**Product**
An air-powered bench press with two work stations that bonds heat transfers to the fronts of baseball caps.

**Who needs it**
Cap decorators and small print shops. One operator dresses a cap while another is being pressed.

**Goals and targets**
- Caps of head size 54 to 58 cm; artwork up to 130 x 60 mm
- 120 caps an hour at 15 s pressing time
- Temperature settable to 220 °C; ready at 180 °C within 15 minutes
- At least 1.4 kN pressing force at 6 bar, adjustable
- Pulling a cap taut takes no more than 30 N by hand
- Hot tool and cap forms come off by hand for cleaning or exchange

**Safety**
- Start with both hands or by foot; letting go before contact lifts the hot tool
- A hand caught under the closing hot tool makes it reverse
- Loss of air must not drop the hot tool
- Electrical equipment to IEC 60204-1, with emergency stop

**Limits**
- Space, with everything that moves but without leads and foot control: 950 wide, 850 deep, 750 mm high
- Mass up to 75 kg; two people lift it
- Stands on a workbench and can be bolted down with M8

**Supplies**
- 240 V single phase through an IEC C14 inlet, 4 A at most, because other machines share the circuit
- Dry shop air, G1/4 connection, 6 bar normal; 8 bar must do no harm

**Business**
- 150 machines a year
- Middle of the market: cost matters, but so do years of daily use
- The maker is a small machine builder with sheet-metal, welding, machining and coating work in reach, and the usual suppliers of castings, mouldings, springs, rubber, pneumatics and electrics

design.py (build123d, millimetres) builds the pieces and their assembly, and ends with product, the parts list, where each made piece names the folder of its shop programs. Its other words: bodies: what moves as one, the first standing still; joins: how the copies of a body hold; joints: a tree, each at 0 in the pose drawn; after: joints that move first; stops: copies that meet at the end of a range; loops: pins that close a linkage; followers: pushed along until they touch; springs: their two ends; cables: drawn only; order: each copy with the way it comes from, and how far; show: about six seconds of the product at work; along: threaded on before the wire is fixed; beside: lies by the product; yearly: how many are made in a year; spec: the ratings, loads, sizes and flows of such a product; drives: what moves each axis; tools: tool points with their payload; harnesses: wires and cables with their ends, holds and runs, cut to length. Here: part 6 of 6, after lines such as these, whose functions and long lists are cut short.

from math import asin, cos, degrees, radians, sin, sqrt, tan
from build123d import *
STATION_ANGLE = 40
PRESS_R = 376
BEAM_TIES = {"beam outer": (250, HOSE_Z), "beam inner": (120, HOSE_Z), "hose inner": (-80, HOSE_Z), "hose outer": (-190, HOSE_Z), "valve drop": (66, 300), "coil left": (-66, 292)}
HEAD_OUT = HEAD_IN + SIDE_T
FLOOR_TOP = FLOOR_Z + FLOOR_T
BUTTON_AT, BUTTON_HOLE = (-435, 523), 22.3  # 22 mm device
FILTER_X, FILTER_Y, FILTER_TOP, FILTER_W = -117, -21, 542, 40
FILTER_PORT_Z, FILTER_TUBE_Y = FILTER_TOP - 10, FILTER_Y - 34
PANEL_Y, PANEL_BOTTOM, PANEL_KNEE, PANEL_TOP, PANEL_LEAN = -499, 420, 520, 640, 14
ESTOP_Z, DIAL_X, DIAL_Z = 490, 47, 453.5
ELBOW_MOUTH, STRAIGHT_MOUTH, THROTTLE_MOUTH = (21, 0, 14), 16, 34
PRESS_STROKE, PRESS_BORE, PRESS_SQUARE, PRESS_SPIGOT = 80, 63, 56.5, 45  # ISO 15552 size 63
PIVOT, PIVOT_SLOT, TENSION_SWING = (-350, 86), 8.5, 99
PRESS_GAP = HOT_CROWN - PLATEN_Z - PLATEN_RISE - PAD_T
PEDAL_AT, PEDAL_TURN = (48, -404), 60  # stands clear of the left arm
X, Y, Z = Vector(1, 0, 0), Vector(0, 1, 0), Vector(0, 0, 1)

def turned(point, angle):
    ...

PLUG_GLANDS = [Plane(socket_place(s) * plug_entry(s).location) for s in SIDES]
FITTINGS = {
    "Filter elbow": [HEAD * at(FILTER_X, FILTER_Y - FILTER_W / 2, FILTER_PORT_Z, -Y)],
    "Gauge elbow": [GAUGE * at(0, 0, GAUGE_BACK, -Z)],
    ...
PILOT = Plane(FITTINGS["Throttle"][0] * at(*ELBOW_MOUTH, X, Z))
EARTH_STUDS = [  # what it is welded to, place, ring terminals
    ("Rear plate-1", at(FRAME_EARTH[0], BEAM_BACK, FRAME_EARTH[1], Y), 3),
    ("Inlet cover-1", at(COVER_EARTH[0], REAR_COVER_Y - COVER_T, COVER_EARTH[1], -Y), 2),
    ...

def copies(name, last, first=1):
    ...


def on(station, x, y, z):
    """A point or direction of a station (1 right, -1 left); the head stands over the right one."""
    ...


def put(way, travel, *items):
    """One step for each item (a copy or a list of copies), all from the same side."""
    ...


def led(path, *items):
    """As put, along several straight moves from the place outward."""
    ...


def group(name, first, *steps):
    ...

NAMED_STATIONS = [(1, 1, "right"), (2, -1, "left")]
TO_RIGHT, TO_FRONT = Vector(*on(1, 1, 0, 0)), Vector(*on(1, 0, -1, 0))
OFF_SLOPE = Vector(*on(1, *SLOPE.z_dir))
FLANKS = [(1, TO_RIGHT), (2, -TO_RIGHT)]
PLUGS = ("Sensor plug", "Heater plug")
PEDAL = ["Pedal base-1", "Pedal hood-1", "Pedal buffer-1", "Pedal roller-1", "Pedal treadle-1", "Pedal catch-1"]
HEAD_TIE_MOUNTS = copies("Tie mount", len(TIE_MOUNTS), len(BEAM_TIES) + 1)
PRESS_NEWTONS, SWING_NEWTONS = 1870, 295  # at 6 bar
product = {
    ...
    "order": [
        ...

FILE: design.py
        group("swing valve", "Swing valve-1", *put(Z, 40, copies("Swing throttle", 2)), *put(-Z, 20, copies("Silencer", 4, 3), "Swing regulator-1")),
        *[group(f"swing stop {n}", f"Swing stop-{n}", *put(X * -s, 50, f"Stop bolt-{n}"), *put(X * s, 20, f"Stop bolt nut-{n}")) for n, s, _ in NAMED_STATIONS],
        *put(-Z, 20, "Pedal socket-1"), *put(Z, 20, "Pedal socket nut-1"),
        *put(Y, 70, copies("Tie mount", len(BEAM_TIES)), "@swing cylinder", copies("Slider screw", 4), "@swing stop 1", "@swing stop 2", "@swing valve", copies("Swing valve screw", 2)),
        *put(-Y, 25, copies("Swing stop screw", 2)), *put(Z, 30, "Link screw-1", "Cylinder post-1"),
        group("lid", "Lid-1", *put(-Z, 20, "Earth stud-7", "Earth nut-7"), *put(Z, 20, "Conduit fitting-1"), *put(-Z, 20, "Fitting nut-1")),
        *put(Z, 70, "@lid", copies("Lid screw", 2), "Post washer-1", "Post nut-1"),

        group("gear plate", "Gear plate-1", *put(-Z, 10, copies("Gear clinch nut", 4)), *put(Z, 30, "Device rail-1", copies("Device rail screw", 2), "Solid state relay-1", copies("Relay screw", 2), "Power supply-1"),
              *put(-Z, 15, copies("Supply screw", 2)), *put(TO_RIGHT, 110, "Rail end clip-2", "Safety relay-1", *copies("Rail terminal", 2), *copies("Earth terminal", 2), "Rail end clip-1")),
        *put(Z, 230, "@gear plate", copies("Gear plate screw", 4)),
        *[group(f"stroke sensor {k}", f"Stroke sensor-{k}", *put(-TO_RIGHT, 10, f"Sensor screw-{k}")) for k in (1, 2)],
        group("press cylinder", ["Press cylinder-1", "Press rod-1"], *put(-TO_FRONT, 20, "Throttle-1", "Blocking valve-1"), *put(PILOT.z_dir, 20, "Pilot tee-1"),
              *put(Z, 150, "@stroke sensor 2", "@stroke sensor 1")),
        *put(Z, 300, "Earth nut-3", "@press cylinder"), *led([Z * -70, TO_FRONT * 200], copies("Press cylinder screw", 4)), *put(-Z, 30, "Rod nut-1", "Rod washer-1", "Rod lock washer-1", "Rod plate-1", "Rod nut-2"),
        *put(Z, 290, "Guide rod-1"), *put(-Z, 20, "Guide rod nut-1", "Heat barrier-1"),
        group("mount", "Mount plate-1", *put(-Z, 30, copies("Mount stud", 3))),
        *put(-Z, 30, "@mount"), *led([Z * 12, TO_FRONT * 200], copies("Mount washer", 3), copies("Mount nut", 3)),
        group("guard", "Guard-1", *put(TO_RIGHT, 30, "Right guard box-1"), *put(-TO_RIGHT, 30, "Left guard box-1"),
              *put(TO_FRONT, 15, copies("Guard rivet", 2)), *put(Z, 15, copies("Guard rivet", 4, 3)), *[step for k, out in FLANKS for step in put(out, 15, f"Guard rivet-{4 + k}")],
              *led([Z * -14, TO_RIGHT * -15, Z * -70], "Earth stud-6", "Earth nut-6"),
              *put(Z, 20, copies("Guard gland", 2)), *[step for k, out in FLANKS for step in led([Z * -8, out * -25, Z * -70], f"Gland nut-{k}")]),
        group("carrier", "Heater carrier-1",
              *[step for k, out in FLANKS for step in put(out, 20, *[[f"Guard switch-{n}", f"Guard plunger-{n}"] for n in (2 * k - 1, 2 * k)], copies("Switch screw", 4 * k, 4 * k - 3), f"Wire clip-{k}", f"Clip screw-{k}")]),
        group("heater", "Heated platen-1", *put(Z, 70, copies("Element pin", 2), "Heating element-1", "Heater mat-1", "Clamp sheet-1", "Thermal cut-out-1", copies("Cut-out screw", 2), "Earth lock washer-1", "Platen earth screw-1",
                                                "Temperature probe-1", "Probe screw-1", copies("Heater post", 4), "@carrier", copies("Heater washer", 4), copies("Heater screw", 4)),
              *put(Z, 80, "@guard", copies("Guard spring", 3), copies("Guard screw", 3), copies("Heater knob", 2))),
        *put(TO_FRONT, 220, "@heater"),

        group("press valve", "Press valve-1", *put(Z, 20, copies("Silencer", 2), "Elbow-2"), *put(-Z, 40, "Elbow-3", "Elbow-4"), *put(-TO_RIGHT, 10, "Valve plate-1"), *put(TO_RIGHT, 30, copies("Press valve screw", 2))),
        *put(Z, 180, "Air tee-1", "Tee screw-1", "@press valve"), *put(-TO_RIGHT, 40, copies("Valve plate screw", 2), "Badge-1", copies("Badge rivet", 2)),
        *put(Z, 240, HEAD_TIE_MOUNTS),
        group("filter", ["Filter head-1", "Filter bowl-1", "Filter element-1", "Filter drain-1"], *put(TO_FRONT, 20, "Filter elbow-1"), *put(-TO_FRONT, 20, "Air nipple-1"),
              *put(TO_RIGHT, 20, "Filter bracket-1", copies("Filter screw", 2))),
        *put(-TO_RIGHT, 60, "Hose grommet-1", "@filter", copies("Filter bracket screw", 2)),
        *put(TO_RIGHT, 30, "Conduit fitting-2", ["Reset button bezel-1", "Reset button cap-1"]), *put(-TO_RIGHT, 20, "Fitting nut-2", "Reset button nut-1", "Reset button contacts-1"),
        *[step for k, out in FLANKS for step in (
            *put(out, 40, f"Cheek-{k}", [f"Start button bezel-{k}", f"Start button cap-{k}"], f"Handle-{k}", f"Heater socket-{k}", copies("Socket screw", 2 * k, 2 * k - 1), f"{PLUGS[k - 1]}-1"),
            *put(PLUG_GLANDS[k - 1].z_dir, 20, f"Plug gland-{k}"), *put(-out, 20, copies("Handle screw", 2 * k, 2 * k - 1), f"Start button nut-{k}", f"Start button contacts-{k}"))],
        *led([Z * -45, TO_FRONT * 120], copies("Terminal cover", 2)), *put(-TO_FRONT, 40, copies("Terminal cover screw", 4)),
        group("panel", "Front panel-1", *put(-Z, 20, "Vent baffle-1"), *led([Z * 15, TO_FRONT * -40], "Earth stud-4", "Earth nut-4"), *[step for k, out in FLANKS for step in put(-out, 10, copies("Panel clinch nut", 2 * k, 2 * k - 1))],
              *put(OFF_SLOPE, 20, copies("Board standoff", 4), "Overlay-1"), *put(-OFF_SLOPE, 30, "Touch screen-1", "Control board-1", copies("Board screw", 4)),
              *put(-TO_FRONT, 60, ["Regulator-1", "Regulator knob-1"]),
              *put(TO_FRONT, 50, "Regulator nut-1", "Head sign-1", "Stop legend-1", ["Emergency stop body-1", "Emergency stop head-1"], ["Gauge case-1", "Gauge dial-1", "Gauge needle-1", "Gauge window-1"]),
              *put(Z, 12, "Elbow-1"), *put(-TO_RIGHT, 12, "Straight fitting-2"),
              *put(-TO_FRONT, 40, "Gauge nut-1", "Gauge elbow-1", "Straight fitting-1", "Emergency stop nut-1", "Emergency stop contacts-1")),
        *put(TO_FRONT, 220, "@panel"),
        group("top cover", "Top cover-1", *put(Plane(EARTH_STUDS[4][1]).z_dir, 30, "Earth stud-5", "Earth nut-5"),
              *[step for k, out in FLANKS for step in put(-out, 10, copies("Cover clinch nut", 2 * k, 2 * k - 1))]),
        *put(Z, 220, "@top cover"),
        *[step for k, out in FLANKS for step in put(out, 15, f"Upper panel screw-{k}", f"Lower panel screw-{k}", copies("Cover screw", 2 * k, 2 * k - 1))],
        group("inlet cover", "Inlet cover-1", *put(-Y, 80, "Earth stud-2", "Inlet shield-1", "Earth nut-2"), *put(Y, 40, ["Mains inlet-1", "Mains rocker-1"])),
        *put(Y, 110, "Earth nut-1", "@inlet cover", "Rear cover-1", copies("Rear cover screw", 4)), *put(-Z, 20, "Pedal plug-1"),
        *put(-Y, 150, PEDAL), *put(turned((1, 0, 0), PEDAL_TURN), 15, "Pedal gland-1"),
    ],
    "show": [
        {"move": {"press": PRESS_GAP, "left tensioner": TENSION_SWING}, "seconds": 0.9},
        {"move": {"left tensioner": 0}, "seconds": 0.7},
        {"move": {"press": 0, "treadle": 8}, "seconds": 0.7},
        {"move": {"swing": -2 * STATION_ANGLE, "treadle": 0}, "seconds": 1.6},
        {"move": {"press": PRESS_GAP, "right tensioner": TENSION_SWING}, "seconds": 0.9},
        {"move": {"press": 0, "right tensioner": 0}, "seconds": 0.8},
        {"move": {"swing": 0}, "seconds": 1.6},
    ],
    "spec": {
        "grams": 62000,
        "size": [772, None, 625],
        "volts": 240, "watts": 600,
        "hot": {"Heated platen-1": 220, "Heating element-1": 240, "Heater mat-1": 240, **dict.fromkeys(copies("Heater knob", 2), 75)},
        "flows": [{"of": "air", "bar": 6, "in": on(1, FILTER_X, FILTER_Y + FILTER_W / 2 + 24, FILTER_PORT_Z), "out": list((FITTINGS["Filter elbow"][0] * Pos(Vector(*ELBOW_MOUTH) - X * 2)).position), "bore": 3.5}],
        "work": [{"drive": "press", "by": "fluid", "out": "press", "travel": PRESS_STROKE, "newtons": 1400, "rated": PRESS_NEWTONS},
                 {"drive": "slider", "by": "fluid", "out": "swing", "travel": 2 * STATION_ANGLE, "newtons": 12000, "rated": SWING_NEWTONS}],  # N mm for speeding up, seals and conduit
        "loads": [{"on": "Lower platen-1", "newtons": PRESS_NEWTONS, "way": [0, 0, -1]}, {"on": "Heated platen-1", "newtons": PRESS_NEWTONS, "way": [0, 0, 1]}],
        "mates": [["Filter head-1", "G1/4 port", on(1, FILTER_X, FILTER_Y + FILTER_W / 2, FILTER_PORT_Z), list(-TO_FRONT)],
                  ["Front panel-1", "22 hole", on(1, 0, PANEL_Y, ESTOP_Z), list(TO_FRONT)],
                  *[[f"{name.title()} side plate-1", "22 hole", on(1, s * HEAD_OUT, *BUTTON_AT), list(TO_RIGHT * s)] for _, s, name in NAMED_STATIONS],
                  ["Head floor-1", "ISO mounting 63", on(1, 0, -PRESS_R, FLOOR_TOP), [0, 0, 1]]],
    },
}
